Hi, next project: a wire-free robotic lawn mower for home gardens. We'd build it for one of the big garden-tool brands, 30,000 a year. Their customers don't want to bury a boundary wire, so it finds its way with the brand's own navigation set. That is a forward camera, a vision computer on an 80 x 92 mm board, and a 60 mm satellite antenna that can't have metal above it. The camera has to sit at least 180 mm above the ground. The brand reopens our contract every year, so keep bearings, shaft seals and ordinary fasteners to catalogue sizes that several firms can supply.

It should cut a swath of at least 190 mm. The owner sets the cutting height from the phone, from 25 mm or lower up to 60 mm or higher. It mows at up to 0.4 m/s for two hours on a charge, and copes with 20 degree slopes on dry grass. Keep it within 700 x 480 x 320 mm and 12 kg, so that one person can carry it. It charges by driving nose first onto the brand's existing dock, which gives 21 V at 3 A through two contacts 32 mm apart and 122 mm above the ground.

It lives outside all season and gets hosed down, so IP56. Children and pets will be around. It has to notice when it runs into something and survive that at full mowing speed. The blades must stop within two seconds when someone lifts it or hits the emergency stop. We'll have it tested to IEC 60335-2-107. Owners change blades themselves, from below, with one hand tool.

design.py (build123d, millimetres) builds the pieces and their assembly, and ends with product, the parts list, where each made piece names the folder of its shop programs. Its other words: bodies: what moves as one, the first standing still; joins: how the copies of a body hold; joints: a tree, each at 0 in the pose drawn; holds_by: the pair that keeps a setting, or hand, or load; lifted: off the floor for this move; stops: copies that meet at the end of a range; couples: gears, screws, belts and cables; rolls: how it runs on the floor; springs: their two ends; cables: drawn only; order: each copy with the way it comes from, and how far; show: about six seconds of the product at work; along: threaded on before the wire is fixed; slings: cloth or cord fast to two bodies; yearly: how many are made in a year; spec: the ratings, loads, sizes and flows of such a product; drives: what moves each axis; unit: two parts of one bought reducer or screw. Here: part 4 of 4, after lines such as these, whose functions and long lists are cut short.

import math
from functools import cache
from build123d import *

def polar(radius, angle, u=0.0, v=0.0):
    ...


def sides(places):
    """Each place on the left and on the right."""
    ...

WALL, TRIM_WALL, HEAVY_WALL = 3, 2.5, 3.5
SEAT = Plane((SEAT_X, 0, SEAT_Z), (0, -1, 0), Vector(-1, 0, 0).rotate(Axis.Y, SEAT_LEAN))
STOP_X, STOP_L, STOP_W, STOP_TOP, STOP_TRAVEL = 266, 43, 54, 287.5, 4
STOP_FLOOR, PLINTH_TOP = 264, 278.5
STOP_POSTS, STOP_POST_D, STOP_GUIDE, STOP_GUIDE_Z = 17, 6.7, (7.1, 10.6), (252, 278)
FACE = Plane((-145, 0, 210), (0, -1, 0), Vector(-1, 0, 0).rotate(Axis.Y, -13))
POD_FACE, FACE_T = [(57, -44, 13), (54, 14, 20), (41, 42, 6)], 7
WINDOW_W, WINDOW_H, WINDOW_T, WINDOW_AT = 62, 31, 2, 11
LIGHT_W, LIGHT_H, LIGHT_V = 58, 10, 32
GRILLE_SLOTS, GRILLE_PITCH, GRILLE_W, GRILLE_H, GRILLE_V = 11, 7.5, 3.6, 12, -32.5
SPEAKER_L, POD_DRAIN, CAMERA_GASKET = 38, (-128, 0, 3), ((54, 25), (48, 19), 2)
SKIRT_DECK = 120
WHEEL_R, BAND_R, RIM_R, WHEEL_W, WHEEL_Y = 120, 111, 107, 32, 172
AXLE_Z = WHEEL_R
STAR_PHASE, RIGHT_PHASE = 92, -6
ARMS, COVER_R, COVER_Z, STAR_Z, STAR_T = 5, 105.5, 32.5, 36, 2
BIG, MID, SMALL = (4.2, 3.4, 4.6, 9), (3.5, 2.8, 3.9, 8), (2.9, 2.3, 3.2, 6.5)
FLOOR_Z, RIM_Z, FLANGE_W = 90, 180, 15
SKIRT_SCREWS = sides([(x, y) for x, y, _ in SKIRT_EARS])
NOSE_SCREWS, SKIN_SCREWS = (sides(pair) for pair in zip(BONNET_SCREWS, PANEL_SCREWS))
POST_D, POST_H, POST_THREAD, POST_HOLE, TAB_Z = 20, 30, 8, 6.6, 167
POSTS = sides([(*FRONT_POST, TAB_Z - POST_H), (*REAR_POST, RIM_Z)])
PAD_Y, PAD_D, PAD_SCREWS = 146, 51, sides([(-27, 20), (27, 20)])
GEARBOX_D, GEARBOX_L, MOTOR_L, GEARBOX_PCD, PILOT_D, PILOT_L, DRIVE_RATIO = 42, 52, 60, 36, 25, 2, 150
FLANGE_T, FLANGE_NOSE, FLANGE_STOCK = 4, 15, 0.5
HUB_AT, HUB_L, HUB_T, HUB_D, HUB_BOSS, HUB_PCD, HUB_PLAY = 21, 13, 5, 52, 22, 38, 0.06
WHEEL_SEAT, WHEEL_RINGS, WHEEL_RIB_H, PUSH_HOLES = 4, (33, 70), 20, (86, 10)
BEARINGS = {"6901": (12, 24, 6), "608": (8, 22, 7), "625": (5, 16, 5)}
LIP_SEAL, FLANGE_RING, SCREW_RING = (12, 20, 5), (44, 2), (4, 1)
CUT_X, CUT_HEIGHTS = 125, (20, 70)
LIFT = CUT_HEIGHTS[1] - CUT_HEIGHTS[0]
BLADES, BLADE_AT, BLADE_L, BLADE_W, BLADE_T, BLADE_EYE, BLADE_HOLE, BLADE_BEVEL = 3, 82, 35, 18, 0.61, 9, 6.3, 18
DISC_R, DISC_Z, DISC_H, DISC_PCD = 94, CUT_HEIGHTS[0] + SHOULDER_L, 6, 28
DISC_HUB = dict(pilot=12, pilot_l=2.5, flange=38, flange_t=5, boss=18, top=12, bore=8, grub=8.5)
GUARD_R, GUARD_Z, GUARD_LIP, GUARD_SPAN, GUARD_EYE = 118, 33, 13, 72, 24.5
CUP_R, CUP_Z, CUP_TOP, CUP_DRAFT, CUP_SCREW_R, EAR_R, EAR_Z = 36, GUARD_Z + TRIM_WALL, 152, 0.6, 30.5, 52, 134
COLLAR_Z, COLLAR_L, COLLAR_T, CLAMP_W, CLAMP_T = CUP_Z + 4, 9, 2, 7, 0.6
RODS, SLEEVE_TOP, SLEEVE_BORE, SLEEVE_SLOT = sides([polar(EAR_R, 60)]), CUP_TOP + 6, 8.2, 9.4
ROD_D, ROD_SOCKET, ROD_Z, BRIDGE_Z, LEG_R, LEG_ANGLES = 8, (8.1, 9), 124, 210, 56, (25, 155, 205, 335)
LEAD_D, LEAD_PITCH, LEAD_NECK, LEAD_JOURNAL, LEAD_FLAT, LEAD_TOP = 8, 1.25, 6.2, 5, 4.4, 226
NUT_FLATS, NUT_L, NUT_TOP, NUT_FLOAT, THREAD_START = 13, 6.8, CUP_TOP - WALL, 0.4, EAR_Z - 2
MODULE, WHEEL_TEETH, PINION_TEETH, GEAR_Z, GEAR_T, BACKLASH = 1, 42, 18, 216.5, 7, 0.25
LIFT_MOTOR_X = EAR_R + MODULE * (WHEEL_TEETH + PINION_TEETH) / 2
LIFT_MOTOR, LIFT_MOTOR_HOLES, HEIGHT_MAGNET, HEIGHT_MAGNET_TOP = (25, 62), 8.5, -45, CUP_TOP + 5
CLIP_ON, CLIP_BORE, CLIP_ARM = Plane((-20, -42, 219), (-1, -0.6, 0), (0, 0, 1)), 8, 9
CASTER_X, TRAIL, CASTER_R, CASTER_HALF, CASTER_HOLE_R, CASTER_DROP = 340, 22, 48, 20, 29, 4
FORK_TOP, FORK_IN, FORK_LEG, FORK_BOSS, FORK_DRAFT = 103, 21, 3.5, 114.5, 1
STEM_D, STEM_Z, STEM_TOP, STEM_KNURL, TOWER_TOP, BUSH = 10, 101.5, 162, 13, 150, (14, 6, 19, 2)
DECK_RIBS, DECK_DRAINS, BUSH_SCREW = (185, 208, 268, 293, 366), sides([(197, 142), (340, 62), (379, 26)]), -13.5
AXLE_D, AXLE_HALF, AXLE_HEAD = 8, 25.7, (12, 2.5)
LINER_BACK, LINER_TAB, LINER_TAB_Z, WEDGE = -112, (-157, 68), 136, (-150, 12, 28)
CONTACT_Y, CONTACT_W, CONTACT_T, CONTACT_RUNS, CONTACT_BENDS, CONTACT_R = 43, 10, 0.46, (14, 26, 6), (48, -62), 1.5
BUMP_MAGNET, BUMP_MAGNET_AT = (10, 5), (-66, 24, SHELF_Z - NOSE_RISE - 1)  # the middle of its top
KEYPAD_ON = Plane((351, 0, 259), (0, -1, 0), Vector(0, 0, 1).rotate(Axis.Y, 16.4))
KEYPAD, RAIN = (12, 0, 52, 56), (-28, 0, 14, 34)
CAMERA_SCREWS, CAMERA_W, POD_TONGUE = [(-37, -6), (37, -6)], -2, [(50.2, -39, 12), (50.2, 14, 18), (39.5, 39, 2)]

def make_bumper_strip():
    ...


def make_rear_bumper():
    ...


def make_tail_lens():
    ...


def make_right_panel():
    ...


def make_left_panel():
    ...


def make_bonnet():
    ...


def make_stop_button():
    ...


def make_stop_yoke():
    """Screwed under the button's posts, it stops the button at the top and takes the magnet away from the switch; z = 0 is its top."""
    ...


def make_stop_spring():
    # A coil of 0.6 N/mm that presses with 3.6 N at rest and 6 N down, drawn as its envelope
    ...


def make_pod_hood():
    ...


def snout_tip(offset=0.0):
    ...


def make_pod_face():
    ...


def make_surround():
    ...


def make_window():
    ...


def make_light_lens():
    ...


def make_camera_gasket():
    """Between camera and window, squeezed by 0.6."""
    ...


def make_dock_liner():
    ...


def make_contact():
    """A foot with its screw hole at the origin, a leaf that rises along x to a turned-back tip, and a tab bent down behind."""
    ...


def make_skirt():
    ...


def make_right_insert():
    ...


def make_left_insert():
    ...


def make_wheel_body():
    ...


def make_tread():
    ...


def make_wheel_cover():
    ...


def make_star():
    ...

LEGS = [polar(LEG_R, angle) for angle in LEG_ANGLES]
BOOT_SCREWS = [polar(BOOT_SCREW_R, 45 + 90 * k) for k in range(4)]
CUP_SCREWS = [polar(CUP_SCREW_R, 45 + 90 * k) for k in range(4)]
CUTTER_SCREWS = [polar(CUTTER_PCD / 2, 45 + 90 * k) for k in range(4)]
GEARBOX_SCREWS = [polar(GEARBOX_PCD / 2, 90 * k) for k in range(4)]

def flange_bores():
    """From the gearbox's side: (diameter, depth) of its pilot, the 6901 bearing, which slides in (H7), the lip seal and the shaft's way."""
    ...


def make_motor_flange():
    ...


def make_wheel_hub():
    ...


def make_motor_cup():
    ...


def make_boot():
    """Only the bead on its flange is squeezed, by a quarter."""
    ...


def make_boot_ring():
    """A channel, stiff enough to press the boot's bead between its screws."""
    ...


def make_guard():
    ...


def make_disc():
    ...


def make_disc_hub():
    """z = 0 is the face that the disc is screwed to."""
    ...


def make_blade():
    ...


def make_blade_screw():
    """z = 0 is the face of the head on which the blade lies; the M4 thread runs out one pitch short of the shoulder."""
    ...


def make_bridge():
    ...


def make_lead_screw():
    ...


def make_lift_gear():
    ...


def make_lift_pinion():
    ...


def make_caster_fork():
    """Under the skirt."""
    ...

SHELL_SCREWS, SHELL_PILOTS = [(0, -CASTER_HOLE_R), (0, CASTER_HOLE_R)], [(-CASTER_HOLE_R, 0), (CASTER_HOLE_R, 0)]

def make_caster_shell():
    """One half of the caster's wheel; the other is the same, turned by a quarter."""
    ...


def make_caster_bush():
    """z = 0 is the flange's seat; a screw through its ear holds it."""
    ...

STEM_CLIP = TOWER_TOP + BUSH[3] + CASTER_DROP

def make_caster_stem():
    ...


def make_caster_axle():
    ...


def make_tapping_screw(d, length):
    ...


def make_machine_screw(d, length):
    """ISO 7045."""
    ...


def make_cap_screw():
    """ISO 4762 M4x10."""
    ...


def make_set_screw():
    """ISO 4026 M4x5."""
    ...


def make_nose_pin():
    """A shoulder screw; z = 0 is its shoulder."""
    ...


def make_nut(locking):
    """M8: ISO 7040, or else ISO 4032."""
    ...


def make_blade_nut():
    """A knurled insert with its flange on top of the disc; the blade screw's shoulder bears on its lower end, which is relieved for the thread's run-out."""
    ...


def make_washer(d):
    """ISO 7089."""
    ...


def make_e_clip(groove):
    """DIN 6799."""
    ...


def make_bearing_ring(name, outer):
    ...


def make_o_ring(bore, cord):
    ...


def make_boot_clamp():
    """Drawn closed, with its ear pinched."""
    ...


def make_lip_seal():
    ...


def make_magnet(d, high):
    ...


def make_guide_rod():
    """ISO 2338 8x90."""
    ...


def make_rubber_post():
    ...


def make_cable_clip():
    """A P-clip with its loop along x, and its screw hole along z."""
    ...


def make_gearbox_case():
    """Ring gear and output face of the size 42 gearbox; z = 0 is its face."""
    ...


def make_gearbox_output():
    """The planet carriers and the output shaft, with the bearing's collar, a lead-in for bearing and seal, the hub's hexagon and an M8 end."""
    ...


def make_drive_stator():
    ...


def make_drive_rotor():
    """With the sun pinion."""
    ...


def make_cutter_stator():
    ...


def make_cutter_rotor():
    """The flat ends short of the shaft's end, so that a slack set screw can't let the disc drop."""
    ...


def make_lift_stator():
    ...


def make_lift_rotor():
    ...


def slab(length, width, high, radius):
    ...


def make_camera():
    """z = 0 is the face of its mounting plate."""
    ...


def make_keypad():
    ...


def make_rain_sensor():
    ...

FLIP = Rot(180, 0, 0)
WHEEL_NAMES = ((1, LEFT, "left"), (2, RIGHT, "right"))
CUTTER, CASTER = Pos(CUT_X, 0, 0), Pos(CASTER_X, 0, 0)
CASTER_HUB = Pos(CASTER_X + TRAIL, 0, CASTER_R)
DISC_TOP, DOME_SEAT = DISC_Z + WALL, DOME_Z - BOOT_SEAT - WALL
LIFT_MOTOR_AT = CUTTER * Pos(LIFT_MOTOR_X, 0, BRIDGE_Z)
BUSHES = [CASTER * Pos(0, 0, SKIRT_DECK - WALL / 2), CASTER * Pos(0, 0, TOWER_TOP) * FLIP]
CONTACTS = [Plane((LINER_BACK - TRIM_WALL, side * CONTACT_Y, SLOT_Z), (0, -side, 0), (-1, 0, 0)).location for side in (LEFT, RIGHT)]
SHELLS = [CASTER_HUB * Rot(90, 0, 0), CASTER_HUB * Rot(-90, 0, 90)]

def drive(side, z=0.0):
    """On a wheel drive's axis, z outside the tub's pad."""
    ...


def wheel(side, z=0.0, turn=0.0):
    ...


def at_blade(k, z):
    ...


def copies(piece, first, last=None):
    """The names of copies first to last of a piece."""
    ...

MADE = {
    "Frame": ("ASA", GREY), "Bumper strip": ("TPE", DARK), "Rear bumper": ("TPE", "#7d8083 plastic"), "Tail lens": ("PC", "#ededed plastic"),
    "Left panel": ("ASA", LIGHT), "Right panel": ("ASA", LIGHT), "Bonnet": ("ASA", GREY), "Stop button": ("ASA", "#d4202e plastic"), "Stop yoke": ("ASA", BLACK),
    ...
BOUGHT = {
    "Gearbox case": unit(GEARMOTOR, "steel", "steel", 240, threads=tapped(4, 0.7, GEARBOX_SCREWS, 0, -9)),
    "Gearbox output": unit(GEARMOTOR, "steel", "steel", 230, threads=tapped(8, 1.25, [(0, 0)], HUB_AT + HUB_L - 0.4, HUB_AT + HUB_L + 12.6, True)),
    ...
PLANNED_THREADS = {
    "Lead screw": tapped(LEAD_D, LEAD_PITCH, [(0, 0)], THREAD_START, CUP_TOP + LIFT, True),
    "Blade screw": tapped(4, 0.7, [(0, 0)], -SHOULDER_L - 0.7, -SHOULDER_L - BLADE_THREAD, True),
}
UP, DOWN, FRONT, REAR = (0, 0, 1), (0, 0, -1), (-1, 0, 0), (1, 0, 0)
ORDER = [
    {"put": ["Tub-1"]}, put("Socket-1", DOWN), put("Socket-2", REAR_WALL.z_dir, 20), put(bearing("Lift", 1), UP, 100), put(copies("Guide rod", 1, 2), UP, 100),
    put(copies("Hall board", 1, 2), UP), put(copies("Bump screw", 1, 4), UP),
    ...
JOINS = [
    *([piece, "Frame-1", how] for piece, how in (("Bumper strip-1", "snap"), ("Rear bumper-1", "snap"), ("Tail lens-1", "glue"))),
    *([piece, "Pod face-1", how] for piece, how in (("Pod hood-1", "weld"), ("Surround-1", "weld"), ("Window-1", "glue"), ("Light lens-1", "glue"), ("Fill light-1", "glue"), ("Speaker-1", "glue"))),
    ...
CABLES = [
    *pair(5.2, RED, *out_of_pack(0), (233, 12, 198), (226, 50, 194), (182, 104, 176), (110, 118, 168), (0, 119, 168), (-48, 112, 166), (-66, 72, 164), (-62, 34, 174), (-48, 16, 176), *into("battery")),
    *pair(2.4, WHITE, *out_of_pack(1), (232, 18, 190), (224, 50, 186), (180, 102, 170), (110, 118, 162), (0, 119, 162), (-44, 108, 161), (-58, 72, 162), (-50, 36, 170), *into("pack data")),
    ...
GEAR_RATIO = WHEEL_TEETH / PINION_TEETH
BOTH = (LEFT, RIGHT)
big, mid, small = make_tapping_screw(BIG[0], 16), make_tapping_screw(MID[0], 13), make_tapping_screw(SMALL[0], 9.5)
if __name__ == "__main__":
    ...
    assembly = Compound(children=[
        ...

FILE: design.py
        Location() * make_bumper_strip(),  # Bumper strip-1
        Location() * make_rear_bumper(),  # Rear bumper-1
        Location() * make_tail_lens(),  # Tail lens-1
        *[Pos(*place) * make_rubber_post() for place in POSTS],  # Rubber post
        *[Pos(*place) * FLIP * make_nose_pin() for place in POSTS[:2]],  # Nose pin
        *[Pos(x, y, z - WALL) * FLIP * make_machine_screw(6, 10) for x, y, z in POSTS[2:]],  # Post screw
        *[Pos(x, y, z + POST_H + (WALL if x < 0 else HEAVY_WALL)) * make_machine_screw(6, 10) for x, y, z in POSTS],  # Post screw
        Location() * make_dock_liner(),  # Dock liner-1
        *[Pos(x, y, LINER_TAB_Z - WALL) * FLIP * mid for x, y in sides([LINER_TAB])],  # Liner screw
        *[place * make_contact() for place in CONTACTS],  # Contact
        *[place * Pos(0, 0, CONTACT_T) * small for place in CONTACTS],  # Contact screw
        *[Pos(x, y, z - BUMP_MAGNET[1]) * make_magnet(*BUMP_MAGNET) for x, y, z in sides([BUMP_MAGNET_AT])],  # Bump magnet

        Location() * make_bonnet(),  # Bonnet-1
        Location() * make_left_panel(),  # Left panel-1
        Location() * make_right_panel(),  # Right panel-1
        *[Pos(x, y, z - WALL) * FLIP * big for x, y, z in SKIN_SCREWS],  # Skin screw
        *[Pos(x, y, RIM_Z - WALL) * FLIP * make_tapping_screw(BIG[0], 19) for x, y, _ in NOSE_SCREWS],  # Nose screw
        KEYPAD_ON.location * Pos(*KEYPAD[:2], -1.2) * make_keypad(),  # Keypad-1
        KEYPAD_ON.location * Pos(*RAIN[:2], -1.2) * make_rain_sensor(),  # Rain sensor-1
        SEAT.location * make_pod_hood(),  # Pod hood-1
        FACE.location * make_pod_face(),  # Pod face-1
        FACE.location * snout_tip().location * make_surround(),  # Surround-1
        FACE.location * Pos(0, 0, WINDOW_AT) * make_window(),  # Window-1
        FACE.location * Pos(0, LIGHT_V, FACE_T - 1) * make_light_lens(),  # Light lens-1
        FACE.location * Pos(0, LIGHT_V, FACE_T - TRIM_WALL - 2) * slab(LIGHT_W - 2, LIGHT_H - 1, 2, 1),  # Fill light-1
        FACE.location * Pos(0, GRILLE_V, FACE_T - TRIM_WALL - 4) * slab(SPEAKER_L, GRILLE_H + 2, 4, 1),  # Speaker-1
        FACE.location * Pos(0, 0, WINDOW_AT - CAMERA_GASKET[2]) * make_camera_gasket(),  # Camera gasket-1
        FACE.location * Pos(0, 0, CAMERA_W) * make_camera(),  # Camera-1
        *[FACE.location * Pos(u, v, CAMERA_W - 2) * FLIP * small for u, v in CAMERA_SCREWS],  # Camera screw

        CUTTER * Pos(HEIGHT_MAGNET, 0, HEIGHT_MAGNET_TOP - 3) * make_magnet(6, 3),  # Small magnet-1
        Pos(STOP_X, 0, STOP_GUIDE_Z[0] - 3) * make_magnet(6, 3),  # Small magnet-2
        CASTER * Pos(0, 0, STEM_TOP - 3) * make_magnet(6, 3),  # Small magnet-3
        Pos(STOP_X, 0, 0) * make_stop_button(),  # Stop button-1
        *[Pos(STOP_X, side * STOP_POSTS, STOP_FLOOR) * make_stop_spring() for side in BOTH],  # Stop spring
        Pos(STOP_X, 0, STOP_GUIDE_Z[0]) * make_stop_yoke(),  # Stop yoke-1
        *[Pos(STOP_X, side * STOP_POSTS, STOP_GUIDE_Z[0] - WALL) * FLIP * make_tapping_screw(MID[0], 22) for side in BOTH],  # Button screw

        *[drive(side) * make_motor_flange() for side in BOTH],  # Motor flange
        *[drive(side, 0.375 * FLANGE_RING[1]) * make_o_ring(*FLANGE_RING) for side in BOTH],  # Motor ring
        *[drive(side, 0.4 * SCREW_RING[1]) * Pos(u, v) * make_o_ring(*SCREW_RING) for side in BOTH for u, v in GEARBOX_SCREWS],  # Screw ring
        *[drive(side, FLANGE_T) * Pos(u, v) * big for side in BOTH for u, v in PAD_SCREWS],  # Flange screw
        *[drive(side, FLANGE_T) * Pos(u, v) * make_cap_screw() for side in BOTH for u, v in GEARBOX_SCREWS],  # Gearbox screw
        *[drive(side) * make_gearbox_case() for side in BOTH],  # Gearbox case
        *[wheel(side, PAD_Y - WHEEL_Y) * make_gearbox_output() for side in BOTH],  # Gearbox output
        *[drive(side, -GEARBOX_L) * make_drive_stator() for side in BOTH],  # Drive stator
        *[drive(side, -GEARBOX_L) * make_drive_rotor() for side in BOTH],  # Drive rotor
        *[drive(side, PILOT_L) * make_bearing_ring("6901", False) for side in BOTH],  # Wheel inner ring
        *[drive(side, PILOT_L) * make_bearing_ring("6901", True) for side in BOTH],  # Wheel outer ring
        *[drive(side, flange_bores()[1][1]) * make_lip_seal() for side in BOTH],  # Lip seal
        *[wheel(side, -HUB_T) * make_wheel_hub() for side in BOTH],  # Wheel hub
        *[wheel(side, HUB_L - HUB_T) * make_washer(8) for side in BOTH],  # Wheel washer
        *[wheel(side, HUB_L - HUB_T + 1.6) * make_nut(True) for side in BOTH],  # Wheel nut
        *[wheel(side) * make_wheel_body() for side in BOTH],  # Wheel body
        *[wheel(side, WHEEL_SEAT) * Pos(*polar(HUB_PCD / 2, 120 * k)) * make_washer(5) for side in BOTH for k in range(3)],  # Seat washer
        *[wheel(side, WHEEL_SEAT + 1) * Pos(*polar(HUB_PCD / 2, 120 * k)) * make_machine_screw(5, 10) for side in BOTH for k in range(3)],  # Wheel screw
        *[wheel(side) * make_tread() for side in BOTH],  # Tread
        *[wheel(side, 0, STAR_PHASE) * make_wheel_cover() for side in BOTH],  # Wheel cover
        *[wheel(side, STAR_Z, STAR_PHASE) * make_star() for side in BOTH],  # Star

        CUTTER * make_motor_cup(),  # Motor cup-1
        CUTTER * Pos(0, 0, CUP_Z + WALL) * Rot(0, 180, 0) * make_cutter_stator(),  # Cutter stator-1
        CUTTER * Pos(0, 0, CUP_Z + WALL) * Rot(0, 180, 0) * make_cutter_rotor(),  # Cutter rotor-1
        *[CUTTER * Pos(x, y, CUP_Z) * FLIP * make_machine_screw(4, 8) for x, y in CUTTER_SCREWS],  # Cutter screw
        CUTTER * Pos(0, 0, CUP_Z + WALL - 0.375 * FLANGE_RING[1]) * make_o_ring(*FLANGE_RING),  # Motor ring-3
        CUTTER * make_boot(),  # Boot-1
        CUTTER * Pos(0, 0, COLLAR_Z + 0.5) * make_boot_clamp(),  # Boot clamp-1
        CUTTER * Pos(0, 0, DOME_SEAT) * make_boot_ring(),  # Boot ring-1
        *[CUTTER * Pos(x, y, DOME_SEAT) * FLIP * mid for x, y in BOOT_SCREWS],  # Boot screw
        CUTTER * make_guard(),  # Guard-1
        *[CUTTER * Pos(x, y, GUARD_Z) * FLIP * mid for x, y in CUP_SCREWS],  # Guard screw
        CUTTER * Pos(0, 0, DISC_TOP) * make_disc_hub(),  # Disc hub-1
        CUTTER * Pos(-8.5, 0, DISC_TOP + DISC_HUB["grub"]) * Rot(0, -90, 0) * make_set_screw(),  # Set screw-1
        CUTTER * Pos(0, 0, DISC_Z) * make_disc(),  # Disc-1
        *[CUTTER * Pos(*polar(DISC_PCD / 2, 120 * k), DISC_Z) * FLIP * make_machine_screw(4, 8) for k in range(3)],  # Disc screw
        *[at_blade(k, CUT_HEIGHTS[0]) * make_blade() for k in range(BLADES)],  # Blade
        *[at_blade(k, CUT_HEIGHTS[0]) * FLIP * make_blade_screw() for k in range(BLADES)],  # Blade screw
        *[at_blade(k, DISC_Z) * make_blade_nut() for k in range(BLADES)],  # Blade nut

        *[CUTTER * Pos(x, y, ROD_Z) * make_guide_rod() for x, y in RODS],  # Guide rod
        CUTTER * make_bridge(),  # Bridge-1
        *[CUTTER * Pos(x, y, EAR_Z + WALL) * mid for x, y in LEGS],  # Bridge screw
        CUTTER * CLIP_ON.location * make_cable_clip(),  # Cable clip-1
        CUTTER * CLIP_ON.location * Pos(0, CLIP_ARM, 2) * small,  # Clip screw-1
        CUTTER * Pos(EAR_R, 0, 0) * make_lead_screw(),  # Lead screw-1
        CUTTER * Pos(EAR_R, 0, NUT_TOP - NUT_L) * make_nut(False),  # Lift nut-1
        *[CUTTER * Pos(EAR_R, 0, z) * make_bearing_ring("625", False) for z in (ROD_Z, BRIDGE_Z - BEARINGS["625"][2])],  # Lift inner ring
        *[CUTTER * Pos(EAR_R, 0, z) * make_bearing_ring("625", True) for z in (ROD_Z, BRIDGE_Z - BEARINGS["625"][2])],  # Lift outer ring
        CUTTER * Pos(EAR_R, 0, GEAR_Z) * make_lift_gear(),  # Lift gear-1
        CUTTER * Pos(EAR_R, 0, GEAR_Z + GEAR_T + 0.15) * make_e_clip(4),  # Gear clip-1
        LIFT_MOTOR_AT * make_lift_stator(),  # Lift motor-1
        LIFT_MOTOR_AT * Rot(0, 0, 180 / PINION_TEETH) * make_lift_rotor(),  # Lift rotor-1
        LIFT_MOTOR_AT * Pos(0, 0, GEAR_Z - BRIDGE_Z) * Rot(0, 0, 180 / PINION_TEETH) * make_lift_pinion(),  # Lift pinion-1
        *[LIFT_MOTOR_AT * Pos(0, side * LIFT_MOTOR_HOLES, WALL) * make_machine_screw(3, 8) for side in BOTH],  # Lift motor screw

        Location() * make_skirt(),  # Skirt-1
        *[Pos(x, y, RIM_Z - 2 * WALL) * FLIP * big for x, y in SKIRT_SCREWS],  # Skirt screw
        Location() * make_left_insert(),  # Left insert-1
        Location() * make_right_insert(),  # Right insert-1
        *[place * make_caster_bush() for place in BUSHES],  # Caster bush
        *[place * Pos(BUSH_SCREW, 0, -BUSH[3]) * FLIP * small for place in BUSHES],  # Bush screw
        CASTER * make_caster_fork(),  # Caster fork-1
        CASTER * make_caster_stem(),  # Caster stem-1
        CASTER * Pos(0, 0, FORK_BOSS) * make_washer(10),  # Stem washer-1
        CASTER * Pos(0, 0, STEM_CLIP + 0.05) * make_e_clip(8),  # Stem clip-1
        SHELLS[1] * make_caster_axle(),  # Caster axle-1
        CASTER_HUB * Rot(-90, 0, 0) * Pos(0, 0, AXLE_HALF + 0.15) * make_e_clip(7),  # Axle clip-1
        *[place * Pos(0, 0, CASTER_HALF) * make_washer(8) for place in SHELLS],  # Axle washer
        *[place * make_caster_shell() for place in SHELLS],  # Caster shell
        *[place * Pos(x, y, WALL) * make_tapping_screw(SMALL[0], 13) for place in SHELLS for x, y in SHELL_SCREWS],  # Caster screw
        *[place * Pos(0, 0, CASTER_HALF - BEARINGS["608"][2]) * make_bearing_ring("608", False) for place in SHELLS],  # Caster inner ring
        *[place * Pos(0, 0, CASTER_HALF - BEARINGS["608"][2]) * make_bearing_ring("608", True) for place in SHELLS],  # Caster outer ring
    ])

product = {
    "name": "Wire-free robotic lawn mower",
    "yearly": 30000,

    "pieces": {**{name: {"folder": name.lower().replace(" ", "_"), "material": material, "finish": finish, **({"threads": PLANNED_THREADS[name]} if name in PLANNED_THREADS else {})}
                  for name, (material, finish) in MADE.items()}, **BOUGHT},
    "bodies": {
        # The frame floats on its rubber posts, 10 back to the tub's corners and 5 forward to the cover's towers: it feels a collision at 20 N, and takes the 0.8 J of mowing speed together with the posts.
        "chassis": ["Tub-1"],
        **{f"{name} wheel": [f"{part}-{k}" for part in ("Gearbox output", "Wheel inner ring", "Wheel hub", "Wheel washer", "Wheel nut", "Wheel body", "Tread", "Wheel cover", "Star")]
           + copies("Seat washer", 3 * k - 2, 3 * k) + copies("Wheel screw", 3 * k - 2, 3 * k)
           for k, _, name in WHEEL_NAMES},
        **{f"{name} rotor": [f"Drive rotor-{k}"] for k, _, name in WHEEL_NAMES},
        "cutter": ["Motor cup-1", "Cutter stator-1", "Lift nut-1", "Small magnet-1", "Motor ring-3", "Boot-1", "Boot clamp-1", "Guard-1", *copies("Cutter screw", 1, 4), *copies("Guard screw", 1, 4)],
        "disc": ["Cutter rotor-1", "Disc hub-1", "Set screw-1", "Disc-1", *copies("Disc screw", 1, 3), *copies("Blade screw", 1, BLADES), *copies("Blade nut", 1, BLADES)],
        **{f"blade {k}": [f"Blade-{k}"] for k in range(1, BLADES + 1)},
        "lead screw": ["Lead screw-1", "Lift gear-1", "Gear clip-1", *copies("Lift inner ring", 1, 2)],
        "lift pinion": ["Lift rotor-1", "Lift pinion-1"],
        "fork": ["Caster fork-1", "Caster stem-1", "Small magnet-3", "Stem washer-1", "Stem clip-1", "Caster axle-1", "Axle clip-1", *copies("Axle washer", 1, 2), *copies("Caster inner ring", 1, 2)],
        "caster wheel": [*copies("Caster shell", 1, 2), *copies("Caster screw", 1, 4), *copies("Caster outer ring", 1, 2)],
        "button": ["Stop button-1", "Stop yoke-1", "Small magnet-2", *copies("Button screw", 1, 2)],
    },
    "joins": JOINS,
    "joints": [
        *({"name": f"{name} {part}", "type": "hinge", "on": "chassis", "moves": f"{name} {part}", "at": [0, side * PAD_Y, AXLE_Z], "axis": [0, -1, 0]} for _, side, name in WHEEL_NAMES for part in ("wheel", "rotor")),
        {"name": "height", "type": "slide", "on": "chassis", "moves": "cutter", "at": [CUT_X + RODS[1][0], RODS[1][1], EAR_Z], "axis": UP, "range": [0, LIFT]},
        {"name": "lead screw", "type": "hinge", "on": "chassis", "moves": "lead screw", "at": [CUT_X + EAR_R, 0, ROD_Z], "axis": UP},
        {"name": "lift pinion", "type": "hinge", "on": "chassis", "moves": "lift pinion", "at": [CUT_X + LIFT_MOTOR_X, 0, BRIDGE_Z], "axis": UP},
        {"name": "disc", "type": "hinge", "on": "cutter", "moves": "disc", "at": [CUT_X, 0, CUP_Z], "axis": UP},
        *({"name": f"blade {k + 1}", "type": "hinge", "on": "disc", "moves": f"blade {k + 1}", "at": list(at_blade(k, CUT_HEIGHTS[0]).position), "axis": UP} for k in range(BLADES)),
        {"name": "swivel", "type": "turn-slide", "on": "chassis", "moves": "fork", "at": [CASTER_X, 0, SKIRT_DECK], "axis": UP, "range": [-CASTER_DROP, 0], "lifted": True, "holds_by": "load"},
        {"name": "caster roll", "type": "hinge", "on": "fork", "moves": "caster wheel", "at": [CASTER_X + TRAIL, 0, CASTER_R], "axis": [0, -1, 0]},
        {"name": "stop", "type": "slide", "on": "chassis", "moves": "button", "at": [STOP_X, STOP_POSTS, STOP_FLOOR], "axis": DOWN, "range": [0, STOP_TRAVEL]},
    ],
    "stops": [
        {"joint": "height", "at": 0, "between": ["Motor cup-1", "Tub-1"]}, {"joint": "height", "at": LIFT, "between": ["Motor cup-1", "Bridge-1"]},
        {"joint": "swivel.slide", "at": 0, "between": ["Stem washer-1", "Caster bush-1"]}, {"joint": "swivel.slide", "at": -CASTER_DROP, "between": ["Stem clip-1", "Caster bush-2"]},
        {"joint": "stop", "at": 0, "between": ["Stop yoke-1", "Bonnet-1"]}, {"joint": "stop", "at": STOP_TRAVEL, "between": ["Stop button-1", "Bonnet-1"]},
    ],
    "couples": [
        *({"follows": f"{name} rotor", "drive": f"{name} wheel", "ratio": DRIVE_RATIO, "between": [f"Drive rotor-{k}", f"Gearbox output-{k}"], "unit": True} for k, _, name in WHEEL_NAMES),
        {"follows": "lead screw", "drive": "height", "ratio": -360 / LEAD_PITCH, "between": ["Lead screw-1", "Lift nut-1"]},
        {"follows": "lift pinion", "drive": "lead screw", "ratio": -GEAR_RATIO, "between": ["Lift pinion-1", "Lift gear-1"]},
    ],
    "drives": [
        *({"joint": f"{name} wheel", "by": [f"Drive stator-{k}", f"Drive rotor-{k}"], "rated": 4.5, "peak": 9, "speed": 240, "brake": False} for k, _, name in WHEEL_NAMES),
        {"joint": "height", "by": ["Lift motor-1", "Lift rotor-1"], "rated": 150, "peak": 300, "speed": 3, "brake": False},
        {"joint": "disc", "by": ["Cutter stator-1", "Cutter rotor-1"], "rated": 0.25, "peak": 0.5, "speed": 18000, "brake": False},
    ],
    "rolls": {"along": FRONT, "wheels": [["left wheel", "Tread-1"], ["right wheel", "Tread-2"], ["caster roll", "Caster shell-1", "Caster shell-2"]]},
    "springs": [{"copy": f"Stop spring-{k}", "from": ["chassis", [STOP_X, side * STOP_POSTS, STOP_FLOOR]], "to": ["button", [STOP_X, side * STOP_POSTS, STOP_TOP - TRIM_WALL]]} for k, side, _ in WHEEL_NAMES],
    "slings": [["Boot-1", "cutter", "chassis"]],
    "cables": CABLES,
    "order": ORDER,
    "show": [
        {"move": {"height": LIFT * 0.6, "disc": 720}, "seconds": 1.2}, {"light": True, "seconds": 0.3},
        {"move": {"roll": 500, "disc": 4320}, "seconds": 2, "steady": True},
        {"move": {"height": 0, "disc": 6480, "roll": 700}, "seconds": 1.1},
        {"move": {"roll": 560, "swivel.turn": 180, "disc": 7920}, "seconds": 1},
        {"move": {"stop": STOP_TRAVEL, "disc": 8280}, "seconds": 0.4}, {"move": {"stop": 0}, "seconds": 0.3},
    ],
    "spec": {"grams": 10500, "size": [620, 420, 288], "volts": 18, "watts": 45, "ip": 56, "run_hours": 2},
}
